Subject: Battery multicopter for spraying crops

We spray vegetables, young maize and coffee for small farms, on plots that a tractor can't enter. We need a battery multicopter that sprays 10 litres a flight. We would take 60 a year.

Each 10 litre load should be out in five minutes, over a swath of 3 m. The machine must take our flat fan tips: 110 degrees, 15 mm flange, 0.4 L/min at 3 bar. They must not drip when the spray is shut off. With a full tank we plan on 0.16 h in the air, just under ten minutes. Our chargers take six-cell lithium polymer packs of up to 16 Ah.

Take-off mass with a full tank must stay under 25 kg, because above that our pilots need another licence. If one motor stops, the aircraft must still come down under control.

It travels in a pickup, in a space 2.1 m long, 0.55 m wide and 0.6 m high. One person should get it ready in the field without tools. It lands on farm tracks, at up to 1 m/s, and nothing may stay bent. Spray gear sometimes catches the crop in forward flight. That should cost us a pause, not a repair. Everything gets wet with pesticide and fertiliser, and is rinsed daily.

The factory cost should be near 7,000 US dollars, with at most 10,000 for tooling in all. Your builder is a small metal and plastics workshop. It can't make or machine carbon fibre, and has two fitters for assembly.

---

**What has to be lifted**

The budget is 14 kg ready to fly with an empty tank, so 24 kg full. Carbon is out of the workshop's reach, and in aluminium I estimate about 16 kg before the leads. I therefore size for 26 kg, or 255 N. That is over the 25 kg limit, and I come back to it in the check.

The other cases are 60 N of thrust on an arm, a landing at 1 m/s (½ × 26 × 1² = 13 J), 2 g on the legs, and a boom that meets the crop.

**Eight rotors, because one may stop**

A 508 mm propeller gives an estimated 58 N at 6,500 rpm. Six of them lift 348 N. With one dead, only four of the rest can pull if roll, pitch and yaw are to balance: 4 × 58 = 232 N, less than the weight. Six larger rotors could do it, but with longer blades to stow.

With eight rotors and one dead, the balanced maximum is four at 58 N, one at 48 and two at 24, or 328 N. Eight it is, on a 1,400 mm motor circle. Neighbouring motors are 536 apart, which leaves 28 between blade tips.

In hover each rotor carries 32 N. The ideal power is 32^1.5 / √(2 × 1.225 × 0.203) = 257 W. At 58% overall efficiency, eight take 3,550 W. At 4,800 rpm the shaft needs about 444 W × 0.85 / 503 rad/s = 0.75 N m, and the direct-drive motor is rated for 1.2, with 1.8 at peak. Its two ball bearings carry the shaft, and no reducer is needed.

Two six-cell 16 Ah packs in series suit the chargers and give 44.4 V and 710 Wh. Using 80% of that, 568 / 3,550 = 0.16 h.

**Getting 1.9 m of rotors into a pickup**

Arms that fold down are the obvious choice. But the motor is 500 from the fold, and the arms stand only 342 above the floor, so the motors would end up 158 below the skids. Detachable arms mean eight power plugs handled wet every day.

So the arms swing sideways on upright pins, four along the nose and four along the tail, while the aircraft stands on its skids. With the blades turned along the arms and the booms folded, it is about 1,900 long, 466 wide and 534 high.

Each arm is a 30 by 0.8 tube in 6061. At the socket's mouth, 60 N × 458 mm / 522 mm³ = 53 MPa. The pivot carries the thrust: 30 N m over ears 33 apart is about 900 N at each. A stainless pin runs in the upper ear and in a bronze bush in the lower one. A conical spring washer loads the joint, so that friction holds a folded arm. A sprung thumb latch keeps the spread arm from swinging.

The milled arm root serves both hands when turned over, so there is one part to program instead of two.

**A body that eight arms can pull on**

Two 2 mm aluminium plates stand 40 apart, with the arm roots between them. At the root's screws the thrust becomes a pull and a push of 60 × 531 / 42 = about 760 N in the plates, shared by four M3 screws on each face. A single plate would have to take that in bending.

The plates are laser-cut, and their edges are broken on the router. The lower one has no lead windows, against spray. Phenolic laminate panels close the sides, bedded in sealant.

**Ten litres between four legs**

A box inside the legs, about 210 by 200 by 122, holds 5 litres. A deeper one would take the ground clearance. The tank is therefore a cross whose four lobes stand out between the legs, with a funnel under its middle. A spout at the nose brings the filler ahead of the plates, so the dome stays on while filling.

With a nose lobe that reaches 168, the tank would hold just 10 litres to the brim, and pesticide can't be poured to the brim. The lobe therefore reaches 196 at the bottom and 183 at the top, where it clears the nuts of the front arm pivots. That adds about 25 × 192 × 117 mm, or 0.56 litres, less 0.05 that the spout would hold there anyway. It costs about 30 g of HDPE.

Rotational moulding in HDPE makes this hollow shape in one piece with a cheap mould; a blow mould would take too much of the tooling money for 60 a year. Rubber holds the tank on all sides: buffers above, cushions on the frame's crossbars and on the legs.

Legs, frame and skids are 16 by 1 tube in 7075, which springs back from more than 6061. Foam sleeves round the skids' ends give 4 mm before the clamps touch the ground.

**A boom that yields to the crop**

Six tips give 2.4 L/min and empty the tank in 4.2 minutes. Four would take 6.3. The diaphragm pump gives up to 3.5 L/min, with a 5 bar switch.

The outer tips stand 2.16 m apart. The widest gap, 600 in the middle, is closed by the 110 degree fans about 0.2 m below the tips.

A boom folded down would run into the ground, and one folded up would stand about 1.1 m high. It folds aft on an upright axis through its root and its strut's upper end. Friction washers hold about 4 N m, so 4.4 N at the outer nozzle swings it back. That puts 44 MPa in the 12 by 1 tube of 7075.

Each nozzle has a sprung diaphragm. The spring's 6 N on about 100 mm² shuts it at about 0.6 bar, far above the tank's head of 0.03 bar. The 360 nozzle bodies a year are milled from acetal plate, since an injection mould would take a large share of the tooling budget.

**Keeping liquid and current apart**

Leads run inside the arms to speed controllers in the motor pods, in slack bows that allow for the fold. Hoses, 8 by 6, stay outside.

A varnished board between the plates feeds the arms. Hover takes 3,550 / 44.4 = 80 A, and the battery connectors carry 110 A. A 200 A fuse and an external arming plug break the supply. Heavy leads stay at the nose, and the compass stands on a mast at the tail.

The dome over batteries and electronics is vacuum-formed ASA, another cheap tool. Its skirt has 4 degrees of draft so that it leaves the plug. Screws are stainless, and the gaskets and diaphragms in the liquid are FKM. Fertiliser attacks bare aluminium, so every aluminium part that meets the spray is anodised, down to the latches and the pump spacers. A coat of 10 microns grows half outwards and narrows a hole by 0.01, so the pin holes in arm roots, sockets and latches are reamed 0.01 over their drawn sizes.

Motors, propellers, controllers, pump, sensors, fittings and tips are bought.

**Building it and getting back in**

The lower plate takes roots, leg sockets and panels, then the upper plate closes the body. Pump and power board go in afterwards, so they come out again without opening it: the board passes a hatch under the battery tray, and a driver reaches the pump's screws through holes in the upper plate.

Tank, frame, legs, skids and booms follow. Arms are built on the bench and pinned on. Packs slide in from the nose under the electronics decks. Propellers come near the end, and the arming plug last.

**Check against the request**

- 10 litres: about 10.5 to the brim by my sum, which leaves half a litre of room. To be tested with water.
- Five minutes a load: 4.2 by the tips' rating. The pump's flow at 3 bar is to be tested.
- 3 m swath: to be tested over the crop.
- Tips and chargers: met. The holder takes the 15 mm flange, and each pack has six cells and 16 Ah, the most your chargers take.
- No dripping: to be tested.
- 0.16 h: to be tested. The sum is for hover alone and leaves nothing over for pump and electronics. At 25 kg hover takes 3,550 × (25/26)^1.5 = 3,350 W, which leaves 200 for them.
- Under 25 kg: missed, at about 26 kg plus leads. Until mass comes out, the licence limits the fill to about 8 litres. Carbon arm tubes, bought cut and drilled, are the first remedy, insulated from the aluminium clamps, which they would corrode. They save only about 0.3 of the present tubes' 0.7 kg, so the milled arm parts and the plates must lose another 0.7 kg and the weight of the leads, and be checked for strength again. If they can't, would 8 litre loads do?
- One motor lost: 328 N against 255 N. Control is to be tested.
- Pickup space: met, 1,900 by 466 by 534 in 2,100 by 550 by 600.
- Ready without tools: met. Arms and booms fold by hand, thumb screws hold the dome, and straps and hand plugs the packs. Whether one person can lift about 16 kg plus leads out of the pickup is to be tried; the packs, 3.9 kg of it, can travel apart.
- Landing at 1 m/s: the gear springs back from an estimated 13 J, just what is asked. To be tested. The leads add to that, but once the mass is under 25 kg it is at most ½ × 25 × 1² = 12.5 J. That leaves only 4%, on an estimate for all four legs together. A landing on one skid first must be worked out before release, and thicker leg tubes are the remedy.
- Boom in the crop: to be tested. In forward flight 4.4 N at the outer nozzle swings it back, but the inner one needs 30 N. Backwards the boom is on its stop, and its tube yields at about 50 N at the outer nozzle, if the hinge holds that long.
- Chemicals and rinsing: to be tested.
- 7,000 dollars and 10,000 for tooling: not costed, nor are the two fitters' hours for 60 a year added up. Both sums are due before release. Sawn tube, laser-cut plate, milled nozzles and two cheap moulds serve it.

Two more weak spots. A 50 N push on the antenna brings the plate's lug close to yield (50 × 112 / 21.3 = 263 MPa), so nobody may lift by the mast, and the lug still needs a stiffening plate, which isn't in the model yet. And 100 N sideways on a motor takes the latch to an estimated three quarters of yield.

**Still too heavy for the licence**

The model that follows has neither the carbon tubes nor the lighter arm parts and plates, nor the stiffening plate for the antenna's lug. It can't be released until the mass, that lug, the landing on one skid and the costs are settled.

design.py (build123d, millimetres) builds the pieces and their assembly, and ends with product, the parts list, where each made piece names the folder of its shop programs. Its other words: bodies: what moves as one, the first standing still; joins: how the copies of a body hold; joints: a tree, each at 0 in the pose drawn; stops: copies that meet at the end of a range; springs: their two ends; cables: drawn only; order: each copy with the way it comes from, and how far; show: about six seconds of the product at work; carries: the load of its use; yearly: how many are made in a year; spec: the ratings, loads, sizes and flows of such a product; drives: what moves each axis; tools: tool points with their payload; balances: it walks, flies, swims or balances. Part 1 of 4:

FILE: design.py
"""Eight-rotor crop sprayer, about 10 litres, with folding arms and a six-nozzle boom. +x is the nose."""

import math
from collections import namedtuple
from functools import cache

from build123d import *


# ---------------------------------------------------------------- sizes
# Heights are measured from the plane of the arms unless they say otherwise.
ARM_HEIGHT = 342  # over the floor
MOTOR_R = 700
ARM_ANGLES = [22.5 + 45 * k for k in range(8)]
BAY_ANGLES = [45 * k for k in range(8)]  # halfway between the arms
BLADE_ANGLES = [25, 45, 55, 30, 20, 40, 55, 30]

PLATE_T, PLATE_GAP, PLATE_R, PLATE_FLAT = 2, 40, 184, 56
PLATE_IN, PLATE_OUT = PLATE_GAP / 2, PLATE_GAP / 2 + PLATE_T
WINDOW_IN, WINDOW_OUT, NOSE_WINDOW_OUT, WINDOW_HALF_ANGLE = 80, 150, 116, 13  # ways for leads, all under the dome; the lower plate is closed against spray
HATCH_R, TRAY_T, TRAY_SCREW_R = 70, 1.5, 84  # the battery tray covers a hatch that passes the power board
TRAY_WINDOW, TRAY_WINDOW_PITCH = (70, 44, 8), 84
TRAY_SCREWS = [(0, TRAY_SCREW_R), (0, -TRAY_SCREW_R)]  # beside the packs, so that no head lies under a pouch
PANEL_R, PANEL_T, PANEL_L, PANEL_TAB, PANEL_TAB_X = 169, 2, 101, 12, 30  # bedded in silicone sealant
CABLE_BAYS, KEY_BAY = (180, 225), 45
CABLE_HOLE, KEY_PANEL_HOLE, PANEL_HOLE_D, GROMMET_BORE = (-8, -6), (-30, -6), 12, 8  # the holes pass an SMA, JST or Micro-Fit plug before the slit grommet goes in
SPACER_D, POST_D, POST_R = 6, 8, 125
POST_SPOTS = [(POST_R * math.cos(math.radians(a)), POST_R * math.sin(math.radians(a))) for a in BAY_ANGLES[1::2]]

# Arm fold. The arms swing sideways until four lie along the nose and four along the tail, while the aircraft stands on its skids
# x is measured from the face on which root and socket meet, y along the upright pivot, and z across, from the pivot's side to the latch's.
HINGE_R = 192
END_FOLD, SIDE_FOLD = ARM_ANGLES[:2]
FOLDS = [END_FOLD, SIDE_FOLD, SIDE_FOLD, END_FOLD] * 2
FOLD_WAYS = [-1, -1, 1, 1] * 2  # 1: anticlockwise from above
ROOT_L, ROOT_W, ROOT_BORE, ROOT_WINDOW = 36, 34, 30, 22
ROOT_SCREWS = [(x, y) for x in (-31.5, -14) for y in (-13.5, 13.5)]
PIVOT_X, PIVOT_Z, PIVOT_D, EAR_BORE, EAR_R, CHIN_T, STOP_L = 8, -25, 6, 9, 7.5, 7, 16
FORK_GAP, LUG_W, LUG_L = 26, 24, 25
CATCH_T, CATCH_TOP = 3, 24
SOCKET_L, SOCKET_D, SOCKET_FLOOR, SOCKET_WAY = 50, 36, 5, 26
RIB_W, RIB_H, PINCH_Z, SOCKET_PINCH_X, SOCKET_BOLT_X = 14, 27.5, 23, 41, 20
LATCH_X, LATCH_Z, LATCH_W, LATCH_T, LATCH_TAIL, LATCH_PIN_D, CHEEK_R = 16, 22, 8, 5, 26, 3, 4.5
LATCH_UNDER = CATCH_TOP + 0.3 - LATCH_Z
HOOK_TIP, RAMP_ANGLE, RAMP_H, LATCH_REST = -1.5, 30, 5, (-11.5, -8)  # the rest lies on the socket whenever the latch is let go
LATCH_OPEN = math.degrees(math.atan2(LATCH_UNDER, LATCH_TAIL) + math.asin((LATCH_Z - SOCKET_D / 2) / math.hypot(LATCH_UNDER, LATCH_TAIL)))
SPRING_X, SPRING_D, SPRING_WIRE, SPRING_FREE, SPRING_L, SPRING_SEAT = 13, 6, 0.6, 12, 8.7, 1.2
RUNNING, SEAT_PLAY, HOOK_PLAY = 0.04, 0.1, 0.3  # play of a pin, of a drawn tube in its open clamp, and of the latch behind its catch, all after anodising
SLIT_W, CUTTER_R = 1.5, 4.5  # width of a clamp's slit; inside corners
FLUTE_R, FLUTE_DEPTH = 4.5, 1.2

# Arm and motor pod; x is measured from the motor's axis
TUBE_D, TUBE_WALL, TUBE_END = 30, 0.8, -60
TUBE_L = MOTOR_R + TUBE_END - HINGE_R - SOCKET_FLOOR
POD_W, POD_H, POD_BACK, POD_NOSE, POD_WALL, POD_ROOF, COLLAR_END = 42, 36, -64, 32, 1.6, 3, -88
POCKET_BACK, POCKET_FRONT, POD_WAY, POD_PINCH_X, POD_BOLT_X = -54, 25, 26, -81, -70
COVER_T, COVER_SCREWS, LEAD_X, LEAD_HOLE, LAMP_LEAD_X = 1.5, (-57, 28.5), -16, 9, -51.5
MOTOR_D, MOTOR_H, MOTOR_BOLT_CIRCLE = 66, 41, 30
MOTOR_SCREWS = [(MOTOR_BOLT_CIRCLE / 2 * math.cos(math.radians(a)), MOTOR_BOLT_CIRCLE / 2 * math.sin(math.radians(a))) for a in (45, 135, 225, 315)]
MOTOR_BEARINGS = (5, 22)
CONTROLLER, CONTROLLER_X = (70, 30, 20), -14  # with its capacitors
PROP_R, PROP_HUB_D, PROP_HUB_H, PROP_SCREW_X, PROP_PILOT, PROP_WASHER_T = 254, 30, 7, 10, 4, 2
BLADE = [  # radius, chord, pitch angle, thickness
    (8, 18, 0, 5), (30, 23, 7, 5.4), (55, 37, 15, 4.8), (85, 46, 16, 4.2), (120, 46, 12, 3.6), (155, 42, 9.5, 3),
    (188, 36, 8, 2.5), (215, 29, 7, 2.1), (234, 22, 6.5, 1.7), (246, 15, 6, 1.3), (PROP_R, 7, 6, 0.9)]
BLADE_CAMBER = 0.03  # of the chord
LAMP_ARMS, LAMP_X = (2, 5), -34

# Landing gear and tank frame
LEG_D, LEG_WALL, LEG_X, SPLAY = 16, 1, 118, 15
SKID_Y, SKID_L, SLEEVE_D, SLEEVE_L = 175, 478, 30, 100
SKID_Z = SLEEVE_D / 2 - ARM_HEIGHT
CLAMP_D, CLAMP_SCREW, CLAMP_TIP_R, CLAMP_SEAT = 22, 11.5, 4.5, 3.5
LEG_SOCKET_L, LEG_SCREW_X, LEG_PINCH_Z = 38, 5.5, -31
TEE_FLOOR, TEE_H, TEE_PINCH_Z = 10, 30, 19
TEE_L = 2 * (CLAMP_SCREW + CLAMP_TIP_R)
LEG_L = 290
LEG_SOCKET_FLOOR = (-PLATE_OUT - SKID_Z) / math.cos(math.radians(SPLAY)) - LEG_L - TEE_FLOOR
FRAME_Z, CORNER_H, CORNER_REACH, CORNER_FLOOR, CORNER_COLLAR, CORNER_BOLT = -168, 20, 31, 13, 17, 24
CUSHION_D, CUSHION_L, CUSHION_Y = 30, 40, 58  # they keep the tank 4 clear of the brackets and saddles
LEG_CUSHION_D, LEG_CUSHION_L, LEG_CUSHION_Z = 27, 30, -110  # they fill the tank's notches


def leg_y(z):
    return SKID_Y - (z - SKID_Z) * math.tan(math.radians(SPLAY))


FRAME_Y = leg_y(FRAME_Z)
CROSSBAR_L, RAIL_L = math.floor(2 * (FRAME_Y - CORNER_FLOOR)), 2 * (LEG_X - CORNER_FLOOR)

# Tank: a cross of four lobes that stand out between the legs
TANK_TOP, TANK_BOTTOM, TANK_WALL, TANK_EDGE_R, LOBE_R, TAIL_LOBE_R, NOTCH_R = -31, -153.5, 2.6, 23, 40, 27, 8
TANK_SHOULDER = (183, 142, 152, 105, 88)  # reach of nose, tail and sides; half widths of side and end lobes. The nose clears the front pivot nuts
TANK_BELT = (196, 154, 162, 105, 109)
FUNNEL_R, FUNNEL_TIP_R, FUNNEL_TIP = 100, 17, -192
ROOF_RIB_R, ROOF_RIB_DEPTH = 25, 4  # keeps the roof from warping
FILLER_X, FILLER_Z, SPOUT_R, SPOUT_EDGE_R, SPOUT_FLARE, SPOUT_FOOT = 213, -33, 34, 6, 20, (158, -120)
FILLER_HOLE, FILLER_THREAD, FILLER_PITCH, FILLER_H, FILLER_BORE, FLANGE_T = 46, 52, 2, 16, 42, 3
CAP_D, CAP_H, CAP_DEPTH, GASKET_T, GASKET_SQUEEZE = 60, 16, 13, 1.5, 0.25
BASKET_D, BASKET_TIP_D, BASKET_FLANGE_D, BASKET_L = 40, 18, 45, 34
OUTLET_HOLE, OUTLET_D, OUTLET_L, OUTLET_BORE, PORT_THREAD, PORT_PITCH = 20, 18, 48, 10.5, 12, 1.5
ELBOW_DROP, ELBOW_ANGLE = 16, 222
BUFFER_SPOTS = [(x, y) for x in (-62, 62) for y in (-62, 62)]
PUMP_X, PUMP_EARS, PUMP_SPACER_T, PUMP_PORT_Z, PUMP_PORT_Y = -185, [(-175, -36), (-175, 36)], 4, -56, 52
SADDLE_SCREW, SADDLE_FOOT, SADDLE_WALL, SADDLE_W, SADDLE_Y, SENSOR_EAR_T, METER_DROP, METER_TEE_X = 14.5, 8, 2, 8, 26, 3, 14, 42

# Boom; y is measured from its hinge. It swings toward the tail, for transport and when it meets something in flight
BOOM_X, BOOM_Y, BOOM_Z, BOOM_RISE = 15, 162, -170, 2.5
BOOM_D, BOOM_WALL, BOOM_START, BOOM_L = 12, 1, -2, 925
NOZZLE_FIRST, NOZZLE_PITCH = 133, 390
NOZZLE_YS = [NOZZLE_FIRST + NOZZLE_PITCH * k for k in range(3)]
KNUCKLE_W, KNUCKLE_L, KNUCKLE_LOW, KNUCKLE_TOP, KNUCKLE_BOLT_Y = 16, 30, -8, 10, 6
BRACKET_W, SHELF_T, BOOM_PIVOT_D, WASHER_D, WASHER_T, SPRING_WASHER_H = 18, 5, 5, 15, 1, 1.4
BRACKET_PIVOT = BOOM_Y - FRAME_Y
BRACKET_WALL = BRACKET_PIVOT - KNUCKLE_W / 2
SHELF_TOP = BOOM_Z - FRAME_Z + KNUCKLE_LOW - WASHER_T
STRUT_D, STRUT_WALL, STRUT_Z, EYE_T, EYE_SHOULDER, EYE_TONGUE, EYE_END, EYE_SPIGOT = 8, 1, -40, 3, 16, 12, 5, 14
SWIVEL_D, SWIVEL_JOURNAL, SWIVEL_L = 18, 8, 23
CLIP_W, CLIP_L, CLIP_TOP, CLIP_LOW, CLIP_PINCH_Z, CLIP_SCREW_Z, TONGUE_T = 16, 12, 14, -18, 9.5, -13.5, 6
BOOM_OFFSET = CLIP_W + EYE_T  # of the tube, ahead of the hinge: the strut lies between them, and the folded boom's inner nozzle outside the rear leg
BOOM_HINGE_X = BOOM_X - BOOM_OFFSET
STRUT_FOOT = (Pos(0, 0, BOOM_Z) * Rot(BOOM_RISE, 0, 0) * Pos(0, NOZZLE_YS[1], CLIP_PINCH_Z)).position
STRUT_SPAN = (STRUT_FOOT - Vector(0, 0, STRUT_Z)).length
STRUT_L = math.floor(STRUT_SPAN - 2 * EYE_SHOULDER)

# Nozzle; z is measured from the boom's axis
PORT_Z, PORT_FACE, FITTING_L, HOSE_D = -31, 15, 17, 8
HOSE_Y = PORT_FACE + FITTING_L
COLUMN, HEAD_LOW = 9.5, -40  # half the width of the body; where its wider head ends
STEM_D, STEM_PITCH, STEM_TOP, STEM_END, STEM_THREAD_L, STEM_RELIEF = 18, 1.5, -76, -93, 11, (3, 15.8)
VALVE_Z, VALVE_D = -58, 28
VALVE_ROOM, VALVE_ROOM_DEPTH, VALVE_SEAT_D, VALVE_BORE, VALVE_LIFT = 16, 1, 5, 2.5, 0.4
VALVE_SCREWS = [(11.7 * math.cos(math.radians(a)), 11.7 * math.sin(math.radians(a))) for a in (0, 120, 240)]
DIAPHRAGM_D, DIAPHRAGM_T, DIAPHRAGM_SQUEEZE, PLUNGER_D, PLUNGER_T = 20, 1, 0.2, 10, 5
BONNET_FLANGE, BONNET_D, BONNET_H = 4, 18, 19
TIP_FLANGE_D, TIP_D, TIP_CAP_D, TIP_CAP_H, TIP_CAP_FLOOR = 15, 12, 25, 18, 2  # for a standard tip with a 15 mm flange
TIP_FLATS, TIP_CAP_FLUTE_H = 8, 13  # a spanner on the flats keeps the fan along the boom while the cap is done up
GASKET_FITTED = GASKET_T - GASKET_SQUEEZE
STRAINER_Z = STEM_END - GASKET_FITTED  # a gasket lies on each side of the strainer's flange
TIP_SEAT = STRAINER_Z - 1 - GASKET_FITTED - 2

# Dome and what it covers
DOME_R, DOME_SKIRT, DOME_DRAFT, DOME_WALL, DOME_FLANGE_R, DOME_SCREW_R, DOME_EAR_R = 166, 15, 4, 1.5, 172, 174.5, 5.5
SEAL_T, SEAL_SQUEEZE = 2, 0.6
DOME_Z = PLATE_OUT + SEAL_T - SEAL_SQUEEZE
DOME_SCREWS = [(DOME_SCREW_R * math.cos(math.radians(a)), DOME_SCREW_R * math.sin(math.radians(a))) for a in BAY_ANGLES[1::2]]
BATTERY, BATTERY_Y, PAD_T, STRAP_W, STRAP_T = (194, 77, 66), 40, 2, 20, 1.5
BATTERY_Z = PLATE_OUT + TRAY_T + PAD_T
TRAY_X, TRAY_Y = BATTERY[0] / 2, BATTERY_Y + BATTERY[1] / 2  # its floor; the lips stand clear of the packs by a pad's thickness
LIP_H, LIP_R, SIDE_LIP, REAR_LIPS = 14, 2, (14, 76), [(-72, -54), (-24, 24), (54, 72)]
STOP_PAD, STOP_PAD_YS = (18, 10), (-63, -15, 15, 63)  # rubber on the rear lips
FUSE, FUSE_SPOT, SENSOR_SPOT = (16, 56, 20), (158, -12), (92, -10)
FUSE_SCREWS, SENSOR_FEET = [(0, -20), (0, 20)], [(0, -10), (0, 10)]
HOLDER_SCREWS = [(x + dx, y + dy) for (x, y), feet in ((FUSE_SPOT, FUSE_SCREWS), (SENSOR_SPOT, SENSOR_FEET)) for dx, dy in feet]
POST_L, STUD_L, DECK_T, UPPER_POST_L, UPPER_POST_XY = 78, 14, 1.5, 34, 52
DECK_Z = PLATE_OUT + POST_L
UPPER_DECK_Z = DECK_Z + DECK_T + UPPER_POST_L
UPPER_POST_SPOTS = [(x * UPPER_POST_XY, y * UPPER_POST_XY) for x in (-1, 1) for y in (-1, 1)]
AUTOPILOT, AUTOPILOT_PAD_T = (94, 44, 22), 3
BOARD_R, BOARD_T, BOARD_LIFT, BOARD_SCREW_R = 65, 2, 6, 58
BOARD_Z = -PLATE_IN + BOARD_LIFT
BOARD_SCREWS = [(BOARD_SCREW_R * math.cos(math.radians(a)), BOARD_SCREW_R * math.sin(math.radians(a))) for a in BAY_ANGLES[1::2]]
FEED_PADS, TERMINAL_W, TERMINAL_H, LUG_T, LUG_REACH = [(59, -7), (59, 7)], 10, 7, 1.5, 20  # M5 terminals, plus and minus
TERMINAL_PINS, TERMINAL_HOLE = [(2.54 * i, 2.54 * j) for i in (-0.5, 0.5, -1.5, 1.5) for j in (-0.5, 0.5, -1.5, 1.5)], 1.5
ARM_PLUG_R, ARM_PIN_R, SIGNAL_PLUG_R = 49, 51.5, 37
BOARD_SOCKETS = {"controller": (0, -26), "module": (0, 55), "spare module": (-56, 0), "pump": (-24, 2), "meter": (-21, -10), "radar": (-8, -17)}
MAIN_PLUG, MAIN_PLUG_SCREW, POLE_Y, SOCKET_FLANGE_T, SOCKET_BACK, MAIN_PLUG_H = (15, 30), 13, 7.5, 4, 12, 16  # QS8
PACK_SOCKETS = [(132, 19), (132, -19)]  # at the nose, as far from the compass as they can be
MAST_SPOT, MAST_D, MAST_WALL, MAST_L, MAST_FOOT_H, MAST_THREAD, PUCK_D = (-199, 25), 8, 1, 102, 14, 8, 44
WHIP_SPOT, SMA_D, SMA_PITCH = (-145, -145), 6.35, 0.706  # 1/4-36 UNS

# ---------------------------------------------------------------- features
X, Y, Z = Vector(1, 0, 0), Vector(0, 1, 0), Vector(0, 0, 1)
ON_BASE = (Align.CENTER, Align.CENTER, Align.MIN)
PITCH = {3: 0.5, 4: 0.7, 5: 0.8, 6: 1, 8: 1.25, PORT_THREAD: PORT_PITCH}

# kind: drill, flat (flat floor), tap, ream, mill or bore. lead: the chamfer at its mouth.
Bore = namedtuple("Bore", "at along d depth kind through lead", defaults=("drill", True, 0))
# The cut of a slitting saw of diameter d, whose centre runs from start to end.
Slit = namedtuple("Slit", "start end normal d")


def core_depth(hole):
    """How deep the core hole of a blind thread is drilled."""
    return hole.depth + 3 * PITCH[hole.d]


def rod(at, along, d, length, mode=Mode.ADD):
    with Locations(Plane(at, z_dir=along)):
        Cylinder(d / 2, length, align=ON_BASE, mode=mode)


def block(low, high, mode=Mode.ADD):
    low, high = Vector(low), Vector(high)
    with Locations((low + high) / 2):
        Box(*(abs(v) for v in high - low), mode=mode)


def cut_holes(holes):
    for hole in holes:
        rod(hole.at, hole.along, hole.d, hole.depth, Mode.SUBTRACT)
        if hole.kind == "tap" and not hole.through:
            rod(hole.at, hole.along, hole.d - PITCH[hole.d], core_depth(hole), Mode.SUBTRACT)
        if hole.lead:
            with Locations(Plane(hole.at, z_dir=hole.along)):
                Cone(hole.d / 2 + hole.lead, hole.d / 2 - 0.2, hole.lead + 0.2, align=ON_BASE, mode=Mode.SUBTRACT)


def cut_slit(slit):
    start, end = Vector(slit.start), Vector(slit.end)
    with BuildSketch(Plane((start + end) / 2, x_dir=end - start, z_dir=slit.normal)) as kerf:
        SlotCenterToCenter((end - start).length, slit.d)
    extrude(kerf.sketch, SLIT_W / 2, both=True, mode=Mode.SUBTRACT)


def pinch(at, along, size, seat, far, sunk=0):
    """The holes of a screw that draws a slit shut: at lies in the slit, the head bears seat before it, the thread runs out by far."""
    at = Vector(at)
    holes = [Bore(at - along * seat, along, {3: 3.4, 4: 4.5}[size], seat - SLIT_W / 2), Bore(at + along * SLIT_W / 2, along, size, far - SLIT_W / 2, "tap")]
    return [Bore(at - along * sunk, along, 6, sunk - seat, "flat", False), *holes] if sunk else holes


def spin(points, mode=Mode.ADD):
    """Revolves an outline of (radius, z) about z."""
    with BuildSketch(Plane.XZ) as section:
        Polygon(*points, align=None)
    revolve(section.sketch, Axis.Z, mode=mode)


def holes_at(spots, d):
    with Locations(*spots):
        Circle(d / 2, mode=Mode.SUBTRACT)


def corners_near(sketch, spots):
    return [sketch.vertices().sort_by_distance((x, y, 0))[0] for x, y in spots]


def hexagon(across, z0, z1):
    with BuildSketch(Plane.XY.offset(z0)) as flats:
        RegularPolygon(across / 2, 6, major_radius=False)
    extrude(flats.sketch, z1 - z0)


def drop(radius, reach, tip_r, angle):
    """The outline of a clamp: a ring drawn out to a round tip, reach away at that angle."""
    lean = math.acos((radius - tip_r) / reach)
    c, s = math.cos(lean), math.sin(lean)
    with BuildSketch() as outline:
        Circle(radius)
        with PolarLocations(0, 1, start_angle=angle):
            Polygon((radius * c, -radius * s), (reach + tip_r * c, -tip_r * s), (reach + tip_r * c, tip_r * s), (radius * c, radius * s), align=None)
        with PolarLocations(reach, 1, start_angle=angle):
            Circle(tip_r)
    return outline.sketch


def cut_flutes(d, count, z0, z1):
    """Finger grips round a cap of diameter d."""
    with BuildSketch(Plane.XY.offset(z0)) as flutes:
        with PolarLocations(d / 2 + FLUTE_R - FLUTE_DEPTH, count):
            Circle(FLUTE_R)
    extrude(flutes.sketch, z1 - z0, mode=Mode.SUBTRACT)


def tube(d, wall, length, holes=()):
    with BuildPart() as part:
        with BuildSketch():
            Circle(d / 2)
            Circle(d / 2 - wall, mode=Mode.SUBTRACT)
        extrude(amount=length)
        cut_holes(holes)
    return part.part


def disc(d, thickness, holes=()):
    with BuildPart() as part:
        with BuildSketch():
            Circle(d / 2)
            for spots, size in holes:
                holes_at(spots, size)
        extrude(amount=thickness)
    return part.part


def mirrored(piece):
    with BuildPart() as part:
        add(piece)
        mirror(about=Plane.YZ, mode=Mode.REPLACE)
    return part.part


def polar(r, angle, across=0):
    c, s = math.cos(math.radians(angle)), math.sin(math.radians(angle))
    return r * c - across * s, r * s + across * c


# ---------------------------------------------------------------- centre body
def plate_outline(lug, lug_w):
    """What both centre plates share. lug: where a lug for an aerial stands out from the rim. Rim, hatch and windows have their edges broken on both faces"""
    with BuildSketch() as plate:
        Polygon(*(polar(PLATE_R, a, s * PLATE_FLAT / 2) for a in ARM_ANGLES for s in (-1, 1)), align=None)
        fillet(plate.vertices(), 10)
        bay = min(BAY_ANGLES, key=lambda a: math.dist(polar(PLATE_R, a), lug))
        with Locations(Location(Vector(*lug) - Vector(*polar(15, bay)), (0, 0, bay))):
            SlotCenterToCenter(30, lug_w)
        with PolarLocations(PANEL_R, 8):
            with Locations((0, -PANEL_TAB_X), (0, PANEL_TAB_X)):
                Rectangle(PANEL_T + 0.2, PANEL_TAB + 0.2, mode=Mode.SUBTRACT)
        holes_at([polar(HINGE_R + x, a, y) for a in ARM_ANGLES for x, y in ROOT_SCREWS], 3.2)
        holes_at(POST_SPOTS, 3.2)
    return plate.sketch


def plate_window(angle):
    reach = NOSE_WINDOW_OUT if angle in (ARM_ANGLES[0], ARM_ANGLES[-1]) else WINDOW_OUT
    with BuildSketch() as window:
        Polygon(*(polar(r, angle + s * WINDOW_HALF_ANGLE) for r, s in ((WINDOW_IN, -1), (reach, -1), (reach, 1), (WINDOW_IN, 1))), align=None)
        fillet(window.vertices(), 5)
    return window.sketch


def socket_cutout():
    """For a QS8 socket that is screwed on from behind."""
    with BuildSketch() as cutout:
        RectangleRounded(MAIN_PLUG[0] + 0.6, MAIN_PLUG[1] + 0.6, 2)
        with Locations(*MAIN_PLUG_SCREWS):
            Circle(1.6)
    return cutout.sketch


LEG_SCREW_SPOTS = [(sx * LEG_X + dx, sy * leg_y(-PLATE_OUT)) for sx in (1, -1) for sy in (1, -1) for dx in (-LEG_SCREW_X, LEG_SCREW_X)]
MAIN_PLUG_SCREWS = [(s * MAIN_PLUG_SCREW, 0) for s in (-1, 1)]
CLINCH_HOLE, CLINCH_SPOTS = 4.2, DOME_SCREWS + TRAY_SCREWS


def make_lower_plate():
    with BuildPart() as part:
        with BuildSketch():
            add(plate_outline(WHIP_SPOT, 20))
            holes_at(LEG_SCREW_SPOTS + BUFFER_SPOTS, 4.3)
            holes_at(PUMP_EARS + HOLDER_SCREWS, 3.2)
            holes_at(BOARD_SCREWS, CLINCH_HOLE)
            holes_at([(BOOM_HINGE_X, s * BOOM_Y) for s in (1, -1)], SWIVEL_JOURNAL + 0.2)
            holes_at([WHIP_SPOT], 6.5)  # SMA bulkhead
        extrude(amount=PLATE_T)
    return part.part


def make_upper_plate():
    with BuildPart() as part:
        with BuildSketch():
            add(plate_outline(MAST_SPOT, 32))
            RegularPolygon(HATCH_R, 8, major_radius=False, mode=Mode.SUBTRACT)
            holes_at(CLINCH_SPOTS, CLINCH_HOLE)
            holes_at(PUMP_EARS, 4.5)  # ways for a driver to the pump's screws
            holes_at([MAST_SPOT], MAST_THREAD + 0.3)
            for angle in ARM_ANGLES:
                add(plate_window(angle), mode=Mode.SUBTRACT)
            with Locations(*PACK_SOCKETS):
                add(socket_cutout(), mode=Mode.SUBTRACT)
        extrude(amount=PLATE_T)
    return part.part


LIPS = [  # the way out, how far out its inside stands, and where it starts and ends along the edge
    *((-X, TRAY_X + PAD_T, ends) for ends in REAR_LIPS),
    *((way, TRAY_Y + PAD_T, ends) for way in (Y, -Y) for ends in (SIDE_LIP, (-SIDE_LIP[1], -SIDE_LIP[0])))]


def tray_floor(lip_flat=0):
    """The tray's floor, with lips of that flat length; a relief beside each lip keeps its bend clear of the edge."""
    with BuildSketch() as floor:
        RectangleRounded(2 * TRAY_X, 2 * TRAY_Y, 2)
        SlotCenterToCenter(2 * TRAY_SCREW_R, 14, rotation=90)
        with GridLocations(TRAY_WINDOW_PITCH, 2 * BATTERY_Y, 2, 2):
            RectangleRounded(*TRAY_WINDOW, mode=Mode.SUBTRACT)
        holes_at(TRAY_SCREWS, 3.2)
        for way, reach, (start, end) in LIPS:
            root = reach - LIP_R - 2
            with Locations(Location(way * root + Z.cross(way) * (start + end) / 2, (0, 0, math.degrees(math.atan2(way.Y, way.X))))):
                Rectangle(10, end - start + 4, align=(Align.MIN, Align.CENTER), mode=Mode.SUBTRACT)
                Rectangle(2 + lip_flat, end - start, align=(Align.MIN, Align.CENTER))
    return floor.sketch


def make_battery_tray():
    """The packs slide in between its side lips, up to the rear ones."""
    with BuildPart() as part:
        extrude(tray_floor(), TRAY_T)
        for way, reach, (start, end) in LIPS:
            along = Z.cross(way)
            with BuildSketch(Plane(along * start, x_dir=way, z_dir=-along)) as lip:
                with BuildLine():
                    Line((reach - LIP_R, TRAY_T), (reach - LIP_R, 0))
                    RadiusArc((reach - LIP_R, 0), (reach + TRAY_T, TRAY_T + LIP_R), -LIP_R - TRAY_T)
                    Polyline((reach + TRAY_T, TRAY_T + LIP_R), (reach + TRAY_T, LIP_H), (reach, LIP_H), (reach, TRAY_T + LIP_R))
                    RadiusArc((reach, TRAY_T + LIP_R), (reach - LIP_R, TRAY_T), LIP_R)
                make_face()
            extrude(lip.sketch, end - start, dir=along)
    return part.part


def make_side_panel(cable_hole=None, socket=False):
    with BuildPart() as part:
        with BuildSketch():
            Rectangle(PANEL_L, PLATE_GAP)
            with Locations((-PANEL_TAB_X, 0), (PANEL_TAB_X, 0)):
                Rectangle(PANEL_TAB, PLATE_GAP + 2 * PLATE_T - 0.4)
            if cable_hole:
                holes_at([cable_hole], PANEL_HOLE_D)
            if socket:
                add(socket_cutout(), rotation=90, mode=Mode.SUBTRACT)
        extrude(amount=PANEL_T)
    return part.part


def make_cable_panel():
    return make_side_panel(CABLE_HOLE)


def make_key_panel():
    """Carries the socket of the arming plug, at the left front"""
    return make_side_panel(KEY_PANEL_HOLE, socket=True)


END_THREAD = 8  # depth of the M3 in each end of a spacer


def end_holes(length):
    return [Bore((0, 0, 0), Z, 3, END_THREAD, "tap", False), Bore((0, 0, length), -Z, 3, END_THREAD, "tap", False)]


def make_spacer(length=PLATE_GAP, d=SPACER_D):
    with BuildPart() as part:
        rod((0, 0, 0), Z, d, length)
        cut_holes(end_holes(length))
    return part.part


def make_deck_spacer():
    return make_spacer(UPPER_POST_L)


def make_post():
    return make_spacer(POST_L, POST_D)


def make_deck():
    with BuildPart() as part:
        with BuildSketch() as deck:
            Rectangle(124, 136)
            with PolarLocations(0, 2, start_angle=45, angular_range=180):
                SlotCenterToCenter(2 * POST_R, 22)
            fillet([v for v in deck.vertices() if math.hypot(v.X, v.Y) < 100], 8)
            RectangleRounded(64, 22, 6, mode=Mode.SUBTRACT)
            holes_at(POST_SPOTS + UPPER_POST_SPOTS, 3.2)
        extrude(amount=DECK_T)
    return part.part


def make_upper_deck():
    with BuildPart() as part:
        with BuildSketch():
            RectangleRounded(2 * UPPER_POST_XY + 12, 2 * UPPER_POST_XY + 12, 6)
            with Locations((44, 0), (-44, 0)):
                SlotOverall(76, 14, rotation=90, mode=Mode.SUBTRACT)
            holes_at(UPPER_POST_SPOTS, 3.2)
        extrude(amount=DECK_T)
    return part.part


def make_battery_pad():
    with BuildPart() as part:
        with BuildSketch():
            RectangleRounded(BATTERY[0] - 14, BATTERY[1] - 17, 4)
            with GridLocations(TRAY_WINDOW_PITCH, 1, 2, 1):
                RectangleRounded(*TRAY_WINDOW, mode=Mode.SUBTRACT)
        extrude(amount=PAD_T)
    return part.part


def make_stop_pad():
    with BuildPart() as part:
        with BuildSketch():
            RectangleRounded(*STOP_PAD, 2)
        extrude(amount=PAD_T)
    return part.part


def make_autopilot_pad():
    with BuildPart() as part:
        with BuildSketch():
            RectangleRounded(AUTOPILOT[0] - 4, AUTOPILOT[1] - 4, 4)
        extrude(amount=AUTOPILOT_PAD_T)
    return part.part


def make_power_board():
    with BuildPart() as part:
        with BuildSketch():
            Polygon(*(polar(BOARD_R / math.cos(math.radians(22.5)), a) for a in BAY_ANGLES), align=None)
            holes_at(BOARD_SCREWS, 3.2)
            holes_at([polar(ARM_PIN_R, a, s * 3.6) for a in ARM_ANGLES for s in (-1, 1)], 2.7)  # XT60PW
            holes_at([(x + dx, y + dy) for x, y in FEED_PADS for dx, dy in TERMINAL_PINS], TERMINAL_HOLE)
        extrude(amount=BOARD_T)
    return part.part


def dome_form(inset=0.0, base=0.0):
    """The dome's solid form, inset from its outside, from the height base up: a drafted skirt, then a ball."""
    draft = math.radians(DOME_DRAFT)
    radius = (DOME_R - DOME_SKIRT * math.tan(draft)) / math.cos(draft)
    centre = DOME_SKIRT - radius * math.sin(draft)
    radius -= inset
    knee = (radius * math.cos(draft), centre + radius * math.sin(draft))
    with BuildPart() as part:
        with BuildSketch(Plane.XZ):
            with BuildLine():
                Polyline((0, centre + radius), (0, base), (knee[0] + (knee[1] - base) * math.tan(draft), base), knee)
                RadiusArc(knee, (0, centre + radius), -radius)
            make_face()
        revolve(axis=Axis.Z)
    return part.part


def dome_rim():
    with BuildSketch() as rim:
        Circle(DOME_FLANGE_R)
        with Locations(*DOME_SCREWS):
            Circle(DOME_EAR_R)
        fillet([v for v in rim.vertices() if abs(math.hypot(v.X, v.Y) - DOME_FLANGE_R) < 0.01 and min(math.dist((v.X, v.Y), s) for s in DOME_SCREWS) < 8], 6.5)
    return rim.sketch


DOME_HOLES = [Bore((x, y, DOME_WALL), -Z, 3.4, DOME_WALL) for x, y in DOME_SCREWS]


def make_dome():
    with BuildPart() as part:
        extrude(dome_rim(), DOME_WALL)
        add(dome_form())
        add(dome_form(DOME_WALL, -1), mode=Mode.SUBTRACT)
        cut_holes(DOME_HOLES)
    return part.part


def make_dome_seal():
    with BuildPart() as part:
        with BuildSketch():
            add(dome_rim())
            Circle(DOME_R - DOME_WALL, mode=Mode.SUBTRACT)
            holes_at(DOME_SCREWS, 3.4)
        extrude(amount=SEAL_T)
    return part.part


MAST_SEAT = 10
MAST_FOOT_OUTLINE = [(0, -8), (3.3, -8), (4, -7.3), (4, 0), (8.5, 0), (8.5, 3), (5.5, MAST_FOOT_H), (0, MAST_FOOT_H)]
MAST_FOOT_HOLES = [Bore((0, 0, MAST_FOOT_H), -Z, MAST_D + 0.1, MAST_SEAT, "flat", False)]


def make_mast_foot():
    with BuildPart() as part:
        spin(MAST_FOOT_OUTLINE)
        cut_holes(MAST_FOOT_HOLES)
    return part.part


def make_mast():
    return tube(MAST_D, MAST_WALL, MAST_L)


# ---------------------------------------------------------------- arm
CHIN_END = PIVOT_Z - STOP_L
ROOT_HOLES = [
    Bore((0, 0, 0), -X, ROOT_BORE, ROOT_L, "mill", lead=0.8),
    Bore((PIVOT_X, PLATE_IN, PIVOT_Z), -Y, EAR_BORE, PLATE_GAP, "ream", lead=0.4),
    *(Bore((-22.5, s * PLATE_IN, 0), -s * Y, ROOT_WINDOW, 10, "mill") for s in (1, -1)),
    *(Bore((x, s * PLATE_IN, z), -s * Y, 3, 7.5, "tap", False) for s in (1, -1) for x, z in ROOT_SCREWS)]


def make_arm_root():
    """Its two ears take the 30 N m of full thrust, 900 N each; its chin stops the folded arm. Turned over, it serves the other hand."""
    half = ROOT_W / 2
    with BuildPart() as part:
        with BuildSketch(Plane.XZ) as plan:
            Polygon((-ROOT_L, -half), (-CHIN_T, -half), (-CHIN_T, PIVOT_Z - EAR_R), (-4, CHIN_END), (0, CHIN_END), (0, CATCH_TOP - 1), (-1, CATCH_TOP),
                    (-CATCH_T, CATCH_TOP), (-CATCH_T, half), (-ROOT_L, half), align=None)
            fillet(corners_near(plan, [(-CHIN_T, -half)]), CUTTER_R)
            with Locations((PIVOT_X / 2, PIVOT_Z)):
                Rectangle(PIVOT_X, 2 * EAR_R)
            with Locations((PIVOT_X, PIVOT_Z)):
                Circle(EAR_R)
        extrude(amount=PLATE_IN, both=True)
        block((0, -FORK_GAP / 2, CHIN_END), (20, FORK_GAP / 2, 0), Mode.SUBTRACT)
        cut_holes(ROOT_HOLES)
    return part.part


def collar_section(top, bottom, lug_w=RIB_W):
    """Across a clamp on the arm tube: a ring with two flats, and a rib that reaches to top and bottom; lug_w: its width below the axis."""
    with BuildSketch() as section:
        Circle(SOCKET_D / 2)
        Rectangle(RIB_W, top, align=(Align.CENTER, Align.MIN))
        if bottom:
            Rectangle(lug_w, -bottom, align=(Align.CENTER, Align.MAX))
        fillet([v for v in section.vertices() if abs(math.hypot(v.X, v.Y) - SOCKET_D / 2) < 0.01 and abs(v.X) > 1 and abs(v.Y) > 1], CUTTER_R)
        Rectangle(ROOT_W, 100, mode=Mode.INTERSECT)
    return section.sketch


def bolt_holes(x):
    """For the bolt through a collar and the arm tube."""
    return [Bore((x, s * ROOT_W / 2, 0), -s * Y, 3.2, 3) for s in (1, -1)]


LUG_BOTTOM = CHIN_END - 3
SOCKET_HOLES = [
    Bore((SOCKET_L, 0, 0), -X, TUBE_D + SEAT_PLAY, SOCKET_L - SOCKET_FLOOR, "bore", False, 0.6),
    Bore((0, 0, 0), X, SOCKET_WAY, SOCKET_FLOOR, "mill", lead=0.8),
    Bore((PIVOT_X, LUG_W / 2, PIVOT_Z), -Y, PIVOT_D, LUG_W, "ream"),
    Bore((LATCH_X, RIB_W / 2, LATCH_Z), -Y, LATCH_PIN_D - 0.03, RIB_W, "ream"),
    *bolt_holes(SOCKET_BOLT_X),
    Bore((LATCH_X + SPRING_X, 0, SOCKET_D / 2), -Z, SPRING_D + 0.4, SPRING_SEAT, "flat", False),
    *pinch((SOCKET_PINCH_X, 0, -PINCH_Z), -Y, 4, RIB_W / 2, RIB_W / 2)]
SOCKET_SLIT = Slit((SOCKET_L + 30, 0, -38.5), (38, 0, -38.5), Y, 50)


def make_arm_socket(fold=SIDE_FOLD):
    """fold: the angle at which the back of its lug lies flat on the root's chin."""
    top, round_off = SOCKET_D / 2, PIVOT_X * math.tan(math.radians(fold / 2))
    heel = Vector(0, PIVOT_Z - round_off)
    toe = heel + Vector(*polar(round_off + STOP_L, fold - 90))
    with BuildPart() as part:
        extrude(Plane.YZ * collar_section(LATCH_Z + CHEEK_R, LUG_BOTTOM), SOCKET_L, dir=X)
        extrude(Plane.YZ * collar_section(LATCH_Z + CHEEK_R, LUG_BOTTOM, LUG_W), LUG_L, dir=X)
        with BuildSketch(Plane.XZ) as side:
            Polygon((heel.X, heel.Y), (toe.X, toe.Y), (LUG_L - 2, -RIB_H), (SOCKET_L, -RIB_H), (SOCKET_L, top), (LATCH_X + CHEEK_R, top),
                    (LATCH_X + CHEEK_R, LATCH_Z), (LATCH_X - CHEEK_R, LATCH_Z), (LATCH_X - CHEEK_R, top), (0, top), align=None)
            fillet(corners_near(side, [(heel.X, heel.Y)]), PIVOT_X + 0.5)
            fillet(corners_near(side, [(toe.X, toe.Y)]), 1.5)
            fillet(corners_near(side, [(LUG_L - 2, -RIB_H), (SOCKET_L, -RIB_H)]), CUTTER_R)
            with Locations((LATCH_X, LATCH_Z)):
                Circle(CHEEK_R)
        extrude(amount=ROOT_W, both=True, mode=Mode.INTERSECT)
        block((0, -LATCH_W / 2 - 0.1, top), (SOCKET_L, LATCH_W / 2 + 0.1, 30), Mode.SUBTRACT)
        cut_holes(SOCKET_HOLES)
        cut_slit(SOCKET_SLIT)
    return part.part


def make_end_arm_socket():
    return make_arm_socket(END_FOLD)


HOOK_X = -LATCH_X - CATCH_T - HOOK_PLAY
LATCH_NOSE = HOOK_X - 1 - RAMP_H / math.tan(math.radians(RAMP_ANGLE))
SPRING_TOP = SOCKET_D / 2 - SPRING_SEAT + SPRING_L - LATCH_Z
LATCH_HOLES = [Bore((0, LATCH_W / 2, 0), -Y, LATCH_PIN_D + 0.1, LATCH_W, "ream"),
               Bore((SPRING_X, 0, LATCH_UNDER), Z, SPRING_D + 0.2, SPRING_TOP - LATCH_UNDER, "flat", False)]


def make_latch():
    under, top, rest = LATCH_UNDER, LATCH_UNDER + LATCH_T, SOCKET_D / 2 - LATCH_Z
    with BuildPart() as part:
        with BuildSketch(Plane.XZ) as side:
            Polygon((HOOK_X, under), (LATCH_REST[0], under), (LATCH_REST[0], rest), (LATCH_REST[1], rest), (2.5, -3.4), (7, under), (LATCH_TAIL, under), (LATCH_TAIL, top + 1),
                    (LATCH_TAIL - 9, top), (LATCH_NOSE, top), (LATCH_NOSE, HOOK_TIP + RAMP_H), (HOOK_X - 1, HOOK_TIP), (HOOK_X, HOOK_TIP), align=None)
            fillet(corners_near(side, [(7, under), (LATCH_TAIL - 9, top), (2.5, -3.4)]), 3.5)
            fillet(corners_near(side, [(LATCH_NOSE, top), (LATCH_TAIL, top + 1)]), 1.5)
        extrude(amount=LATCH_W / 2, both=True)
        cut_holes(LATCH_HOLES)
    return part.part


def make_spring():
    return tube(SPRING_D, SPRING_WIRE, SPRING_L)


# The pin's head is its journal in the upper ear, and draws the lug down on the bush's flange: a spring washer's 2.5 kN hold the folded arm with 3 N m or more.
PIN_HEAD_L, PIN_GRIP, PIN_END, PIVOT_WASHER_H = PLATE_IN - LUG_W / 2, PLATE_IN + LUG_W / 2, 11, 1.7
PIN_R, PIN_HEAD_R, PIN_TIP = (PIVOT_D - RUNNING) / 2, (EAR_BORE - RUNNING) / 2, -PIN_GRIP - PIN_END
PIN_THREAD_END = 0.5 - PIN_GRIP
PIVOT_PIN_OUTLINE = [(0, PIN_TIP), (PIVOT_D / 2 - 0.7, PIN_TIP), (PIVOT_D / 2, PIN_TIP + 0.7), (PIVOT_D / 2, PIN_THREAD_END), (PIN_R, PIN_THREAD_END), (PIN_R, 0), (PIN_HEAD_R, 0),
                     (PIN_HEAD_R, PIN_HEAD_L - 0.4), (PIN_HEAD_R - 0.4, PIN_HEAD_L), (0, PIN_HEAD_L)]
PIVOT_PIN_SLOT = (1.5, 1.5)  # width and depth, for the driver that holds it


def make_pivot_pin():
    width, depth = PIVOT_PIN_SLOT
    with BuildPart() as part:
        spin(PIVOT_PIN_OUTLINE)
        block((-EAR_BORE, -width / 2, PIN_HEAD_L - depth), (EAR_BORE, width / 2, PIN_HEAD_L), Mode.SUBTRACT)
    return part.part


BUSH_FLANGE_T, BUSH_L, BUSH_R = (FORK_GAP - LUG_W) / 2, PLATE_IN - FORK_GAP / 2 - 0.5, EAR_BORE / 2 + 0.02
PIVOT_BUSH_OUTLINE = [(PIVOT_D / 2, -BUSH_L), (BUSH_R - 0.4, -BUSH_L), (BUSH_R, 0.4 - BUSH_L), (BUSH_R, 0), (EAR_R, 0), (EAR_R, BUSH_FLANGE_T), (PIVOT_D / 2, BUSH_FLANGE_T)]


def make_pivot_bush():
    """Pressed into whichever ear is the lower one."""
    with BuildPart() as part:
        spin(PIVOT_BUSH_OUTLINE)
    return part.part


def cross_holes(d, stations):
    return [Bore((0, d / 2, z), -Y, 3.2, d) for z in stations]


ARM_TUBE_HOLES = [Bore((TUBE_D / 2, 0, SOCKET_BOLT_X - SOCKET_FLOOR), -X, 3.2, TUBE_D), *cross_holes(TUBE_D, [TUBE_L + POD_BOLT_X - TUBE_END])]


def make_arm_tube():
    return tube(TUBE_D, TUBE_WALL, TUBE_L, ARM_TUBE_HOLES)


def pod_outline():
    r, shoulder = POD_W / 2, POD_BACK + 14
    with BuildSketch() as outline:
        with BuildLine():
            Polyline((POD_NOSE - r, r), (shoulder, r), (POD_BACK, ROOT_W / 2), (POD_BACK, -ROOT_W / 2), (shoulder, -r), (POD_NOSE - r, -r))
            ThreePointArc((POD_NOSE - r, -r), (POD_NOSE, 0), (POD_NOSE - r, r))
        make_face()
        fillet(corners_near(outline, [(shoulder, r), (shoulder, -r)]), 20)
    return outline.sketch


POD_HOLES = [
    Bore((COLLAR_END, 0, 0), X, TUBE_D + SEAT_PLAY, TUBE_END - COLLAR_END, "bore", False, 0.6),
    Bore((TUBE_END, 0, 0), X, POD_WAY, POCKET_BACK - TUBE_END, "mill"),
    *bolt_holes(POD_BOLT_X),
    Bore((LEAD_X, 0, POD_H / 2), -Z, LEAD_HOLE, POD_ROOF, "ream"),
    *(Bore((x, y, POD_H / 2), -Z, 4.5, POD_ROOF) for x, y in MOTOR_SCREWS),
    Bore((COVER_SCREWS[0], 0, -POD_H / 2), Z, 3, 7, "tap"),
    Bore((COVER_SCREWS[1], 0, -POD_H / 2), Z, 3, 7.5, "tap", False),
    *pinch((POD_PINCH_X, 0, PINCH_Z), -Y, 4, RIB_W / 2, RIB_W / 2)]
POD_SLIT = Slit((COLLAR_END - 30, 0, 38.5), (POD_PINCH_X + 2, 0, 38.5), Y, 50)


def make_motor_pod():
    with BuildPart() as part:
        extrude(pod_outline(), POD_H / 2, both=True)
        extrude(Plane.YZ.offset(COLLAR_END) * collar_section(RIB_H, 0), POD_BACK - COLLAR_END, dir=X)
        with BuildSketch(Plane.XY.offset(-POD_H / 2)) as pocket:
            with Locations(((POCKET_BACK + POCKET_FRONT) / 2, 0)):
                Rectangle(POCKET_FRONT - POCKET_BACK, POD_W - 2 * POD_WALL)
            fillet(pocket.vertices().group_by(Axis.X)[0], 6.5)
            fillet(pocket.vertices().group_by(Axis.X)[-1], 14)
        extrude(amount=POD_H - POD_ROOF, mode=Mode.SUBTRACT)
        cut_holes(POD_HOLES)
        cut_slit(POD_SLIT)
    return part.part


def make_pod_cover():
    """Closes the pod, and cools the speed controller that is bonded to it."""
    with BuildPart() as part:
        with BuildSketch():
            add(pod_outline())
            holes_at([(x, 0) for x in COVER_SCREWS], 3.2)
            holes_at([(LAMP_LEAD_X, 0)], 3)  # drain, and way for a lamp's lead
        extrude(amount=COVER_T)
    return part.part


PROP_SCREWS = [(-PROP_SCREW_X, 0), (PROP_SCREW_X, 0)]


def make_prop_washer():
    return disc(PROP_HUB_D, PROP_WASHER_T, [(PROP_SCREWS, 3.2), ([(0, 0)], PROP_PILOT + 0.3)])


# ---------------------------------------------------------------- landing gear
LEG_WAY = Vector(0, -math.sin(math.radians(SPLAY)), math.cos(math.radians(SPLAY)))  # up a left leg
PLATE_WAY = Vector(0, -LEG_WAY.Y, LEG_WAY.Z)  # upright, as the leg sees it
LEG_SOCKET_HOLES = [
    Bore((0, 0, -LEG_SOCKET_L), Z, LEG_D + SEAT_PLAY, LEG_SOCKET_L - LEG_SOCKET_FLOOR, "bore", False, 0.5),
    *(Bore((s * LEG_SCREW_X, 0, 0), -PLATE_WAY, 4, 9.5, "tap", False) for s in (-1, 1)),
    *pinch((0, CLAMP_SCREW, LEG_PINCH_Z), -X, 3, CLAMP_SEAT, 9, 10)]
LEG_SOCKET_SLIT = Slit((0, 30, -LEG_SOCKET_L - 28), (0, 30, -LEG_SOCKET_L + 5), X, 50)


def make_leg_socket():
    with BuildPart() as part:
        extrude(Pos(0, 0, -LEG_SOCKET_L) * drop(CLAMP_D / 2, CLAMP_SCREW, CLAMP_TIP_R, 90), LEG_SOCKET_L + 5, dir=Z)
        split(bisect_by=Plane((0, 0, 0), z_dir=PLATE_WAY), keep=Keep.BOTTOM)
        cut_holes(LEG_SOCKET_HOLES)
        cut_slit(LEG_SOCKET_SLIT)
    return part.part


def make_leg_socket_mirrored():
    return mirrored(make_leg_socket())


def make_leg():
    return tube(LEG_D, LEG_WALL, LEG_L)


CORNER_PINCH = (0, 12.8, 0)
CORNER_HOLES = [
    Bore(LEG_WAY * 14, -LEG_WAY, LEG_D + SEAT_PLAY, 28, "bore"),
    *(Bore(-way * CORNER_REACH, way, LEG_D + SEAT_PLAY, CORNER_REACH - CORNER_FLOOR, "bore", False, 0.5) for way in (X, Y)),
    *(Bore(-way * CORNER_BOLT + Z * CORNER_H / 2, -Z, 3.2, CORNER_H) for way in (X, Y)),
    *pinch(CORNER_PINCH, -X, 3, CLAMP_SEAT, 10, 11)]
CORNER_SLIT = Slit((0, 29, -38), (0, 29, 38), X, 50)


def make_frame_corner():
    r = CLAMP_D / 2
    with BuildPart() as part:
        with BuildSketch() as plan:
            with Locations((0, 2)):
                add(drop(r, CLAMP_SCREW - 1, CLAMP_TIP_R, 90))
            Polygon((r, 2), (0, 2), (0, r), (-CORNER_REACH, r), (-CORNER_REACH, -r), (-r, -r), (-r, -CORNER_REACH), (r, -CORNER_REACH), align=None)
            fillet(corners_near(plan, [(-r, -r), (-7, r)]), CUTTER_R)
        extrude(amount=CORNER_H / 2, both=True)
        for way in (X, Y):
            with BuildSketch(Plane(-way * CORNER_REACH, z_dir=way)):
                Rectangle(CLAMP_D + 1, CLAMP_D + 1)
                Circle(r + 0.25, mode=Mode.SUBTRACT)
            extrude(amount=CORNER_REACH - CORNER_COLLAR, mode=Mode.SUBTRACT)
        cut_holes(CORNER_HOLES)
        cut_slit(CORNER_SLIT)
    return part.part


def make_frame_corner_mirrored():
    return mirrored(make_frame_corner())


CROSSBAR_HOLES = cross_holes(LEG_D, [CROSSBAR_L / 2 + s * (FRAME_Y - CORNER_BOLT) for s in (-1, 1)])
RAIL_HOLES = cross_holes(LEG_D, [RAIL_L / 2 + s * (LEG_X - CORNER_BOLT) for s in (-1, 1)])

def make_crossbar():
    return tube(LEG_D, LEG_WALL, CROSSBAR_L, CROSSBAR_HOLES)


def make_side_rail():
    return tube(LEG_D, LEG_WALL, RAIL_L, RAIL_HOLES)


SLEEVE_BORE = LEG_D - 0.4  # foam and rubber, stretched on


def make_tank_cushion():
    return tube(CUSHION_D, (CUSHION_D - SLEEVE_BORE) / 2, CUSHION_L)


def make_leg_cushion():
    return tube(LEG_CUSHION_D, (LEG_CUSHION_D - SLEEVE_BORE) / 2, LEG_CUSHION_L)


TEE_HOLES = [  # two screws draw it shut on the leg, and a bolt through the skid on the skid
    Bore((0, CLAMP_D / 2, 0), -Y, 3.2, CLAMP_D),
    Bore((TEE_L / 2, 0, 0), -X, LEG_D + SEAT_PLAY, TEE_L, "bore", lead=0.5),
    Bore((0, 0, TEE_H), -Z, LEG_D + SEAT_PLAY, TEE_H - TEE_FLOOR, "bore", False, 0.5),
    *(hole for s in (-1, 1) for hole in pinch((s * CLAMP_SCREW, 0, TEE_PINCH_Z), -Y, 3, CLAMP_SEAT, 7, 10))]
TEE_SLIT = Slit((-50, 0, 38), (50, 0, 38), Y, 63)


def make_skid_tee():
    r = CLAMP_D / 2
    with BuildPart() as part:
        with BuildSketch(Plane.YZ):
            with BuildLine():
                Polyline((-r, 0), (-r, TEE_FLOOR), (r, TEE_FLOOR), (r, 0))
                ThreePointArc((r, 0), (0, -r), (-r, 0))
            make_face()
        extrude(amount=TEE_L / 2, both=True)
        with BuildSketch(Plane.XY.offset(TEE_FLOOR)):
            for angle in (0, 180):
                add(drop(r - 0.2, CLAMP_SCREW, CLAMP_TIP_R - 0.2, angle))
        extrude(amount=TEE_H - TEE_FLOOR)
        cut_holes(TEE_HOLES)
        cut_slit(TEE_SLIT)
    return part.part


PLUG_SEAT_D, PLUG_SPIGOT_L = 14.2, 12
SKID_HOLES = [Bore((0, 0, z), way, PLUG_SEAT_D, PLUG_SPIGOT_L + 1, "ream", False) for z, way in ((0, Z), (SKID_L, -Z))] + cross_holes(LEG_D, [SKID_L / 2 + s * LEG_X for s in (-1, 1)])


def make_skid():
    return tube(LEG_D, LEG_WALL, SKID_L, SKID_HOLES)


def make_skid_sleeve():
    return tube(SLEEVE_D, (SLEEVE_D - SLEEVE_BORE) / 2, SLEEVE_L)


PLUG_SPIGOT_R, PLUG_R, PLUG_H, PLUG_EDGE_R = PLUG_SEAT_D / 2 + 0.04, LEG_D / 2 + 1, 4, 3
PLUG_OUTLINE = [(0, -PLUG_SPIGOT_L), (PLUG_SPIGOT_R - 0.6, -PLUG_SPIGOT_L), (PLUG_SPIGOT_R, 1 - PLUG_SPIGOT_L), (PLUG_SPIGOT_R, 0), (PLUG_R, 0), (PLUG_R, PLUG_H), (0, PLUG_H)]
PLUG_GROOVES, PLUG_GROOVE = (-9.5, -6), (2, 0.5)  # they leave rings that bite in the tube; width and depth


def make_skid_plug():
    with BuildPart() as part:
        spin(PLUG_OUTLINE)
        for z in PLUG_GROOVES:
            add(Pos(0, 0, z) * tube(2 * PLUG_SPIGOT_R + 1, 0.5 + PLUG_GROOVE[1], PLUG_GROOVE[0]), mode=Mode.SUBTRACT)
        fillet(part.edges().filter_by(GeomType.CIRCLE).sort_by(Axis.Z)[-1], PLUG_EDGE_R)
    return part.part


SADDLE_SCREWS = [(-SADDLE_SCREW, 0), (SADDLE_SCREW, 0)]
SENSOR_SCREWS = [(x, s * SADDLE_Y) for s in (-1, 1) for x, _ in SADDLE_SCREWS]  # from below, into two saddles
SADDLE_UNDER = 0.4 - LEG_D / 2  # its feet stop just short of the sensor, so that the screws squeeze the tube
SADDLE_HOLES = [Bore((x, y, SADDLE_UNDER), Z, 3, SADDLE_FOOT, "tap") for x, y in SADDLE_SCREWS]


def make_saddle():
    r = LEG_D / 2
    with BuildPart() as part:
        with BuildSketch(Plane.XZ) as side:
            Circle(r + SADDLE_WALL)
            with Locations((0, SADDLE_UNDER + SADDLE_FOOT / 2)):
                Rectangle(2 * SADDLE_SCREW + 7, SADDLE_FOOT)
            fillet(corners_near(side, [(s * (r + SADDLE_WALL), SADDLE_UNDER + SADDLE_FOOT) for s in (-1, 1)]), 3.5)
            with Locations((0, -r)):
                SlotCenterToCenter(2 * r, LEG_D, rotation=90, mode=Mode.SUBTRACT)
            with Locations((0, SADDLE_UNDER - 5)):
                Rectangle(50, 10, mode=Mode.SUBTRACT)
        extrude(amount=SADDLE_W / 2, both=True)
        cut_holes(SADDLE_HOLES)
    return part.part


# ---------------------------------------------------------------- tank
def tank_section(z, sizes, inset):
    nose, tail, side, wx, wy = (v - inset for v in sizes)
    half = [(nose, wy), (wx, wy), (wx, side), (-wx, side), (-wx, wy), (-tail, wy)]
    with BuildSketch() as cross:
        Polygon(*half, *((x, -y) for x, y in half[::-1]), align=None)
        notches = [(x, y) for x in (-wx, wx) for y in (-wy, wy)]
        lobes = [p for x, y in half for p in ((x, y), (x, -y)) if p not in notches]
        fillet(corners_near(cross, [p for p in lobes if p[0] != -tail]), LOBE_R - inset)
        fillet(corners_near(cross, [p for p in lobes if p[0] == -tail]), TAIL_LOBE_R - inset)
        fillet(corners_near(cross, notches), NOTCH_R + inset)
    return Pos(0, 0, z) * cross.face()


def spout_section(z, x, radius):
    flare, back = math.radians(SPOUT_FLARE), 85
    side = (x + radius * math.sin(flare), radius * math.cos(flare))
    wide = side[1] + (side[0] - back) * math.tan(flare)
    with BuildSketch() as beak:
        with BuildLine():
            Polyline(side, (back, wide), (back, -wide), (side[0], -side[1]))
            ThreePointArc((side[0], -side[1]), (x + radius, 0), side)
        make_face()
    return Pos(0, 0, z) * beak.face()


@cache
def tank_form(wall=0.0):
    """The tank's solid form, or with a wall the room inside it."""
    turns = [math.radians(a) for a in range(0, 91, 15)]
    edge, lip = TANK_EDGE_R - wall, SPOUT_EDGE_R - wall
    belt = [tank_section(TANK_BOTTOM + TANK_EDGE_R - edge * math.sin(t), TANK_BELT, TANK_EDGE_R - edge * math.cos(t)) for t in turns]
    shoulder = [tank_section(TANK_TOP - TANK_EDGE_R + edge * math.sin(t), TANK_SHOULDER, TANK_EDGE_R - edge * math.cos(t)) for t in turns]
    brim = [spout_section(FILLER_Z - SPOUT_EDGE_R + max(lip * math.sin(t), wall / 4), FILLER_X, SPOUT_R - SPOUT_EDGE_R + lip * math.cos(t)) for t in turns[::2]]
    slope = math.atan2(TANK_BOTTOM - FUNNEL_TIP, FUNNEL_R - FUNNEL_TIP_R)
    shift = wall * math.tan(slope / 2)
    with BuildPart() as part:
        loft(belt)
        loft([belt[0], shoulder[0]], ruled=True)
        loft(shoulder)
        with BuildPart():
            loft(brim)
            loft([spout_section(SPOUT_FOOT[1], SPOUT_FOOT[0] - wall, SPOUT_R - wall), brim[0]], ruled=True)
        spin([(0, FUNNEL_TIP + wall), (FUNNEL_TIP_R - shift, FUNNEL_TIP + wall), (FUNNEL_R - shift + 5 / math.tan(slope), TANK_BOTTOM + wall + 5), (0, TANK_BOTTOM + wall + 5)])
        rod((0, -200, TANK_TOP + ROOF_RIB_R - ROOF_RIB_DEPTH), Y, 2 * (ROOF_RIB_R + wall), 400, Mode.SUBTRACT)
    return part.part


TANK_HOLES = [Bore((FILLER_X, 0, FILLER_Z), -Z, FILLER_HOLE, TANK_WALL + 1, "mill"), Bore((0, 0, FUNNEL_TIP), Z, OUTLET_HOLE, TANK_WALL + 1, "mill")]


def make_tank():
    with BuildPart() as part:
        add(tank_form())
        add(tank_form(TANK_WALL), mode=Mode.SUBTRACT)
        cut_holes(TANK_HOLES)
    return part.part


FILLER_THREAD_L, FILLER_NECK_D, BASKET_SEAT_D, COLLAR_R = 10, FILLER_THREAD - 3, BASKET_FLANGE_D + 0.3, SPOUT_R - SPOUT_EDGE_R
FILLER_OUTLINE = [
    (FILLER_BORE / 2, -3), (FILLER_HOLE / 2 - 0.6, -3), (FILLER_HOLE / 2 - 0.1, -2.5), (FILLER_HOLE / 2 - 0.1, 0), (COLLAR_R, 0), (COLLAR_R, FLANGE_T),
    (FILLER_NECK_D / 2, FLANGE_T), (FILLER_NECK_D / 2, FILLER_H - FILLER_THREAD_L), (FILLER_THREAD / 2, FILLER_H - FILLER_THREAD_L), (FILLER_THREAD / 2, FILLER_H - 1.3),
    (FILLER_THREAD / 2 - 1.3, FILLER_H), (BASKET_SEAT_D / 2, FILLER_H), (BASKET_SEAT_D / 2, FILLER_H - 1), (FILLER_BORE / 2, FILLER_H - 1)]
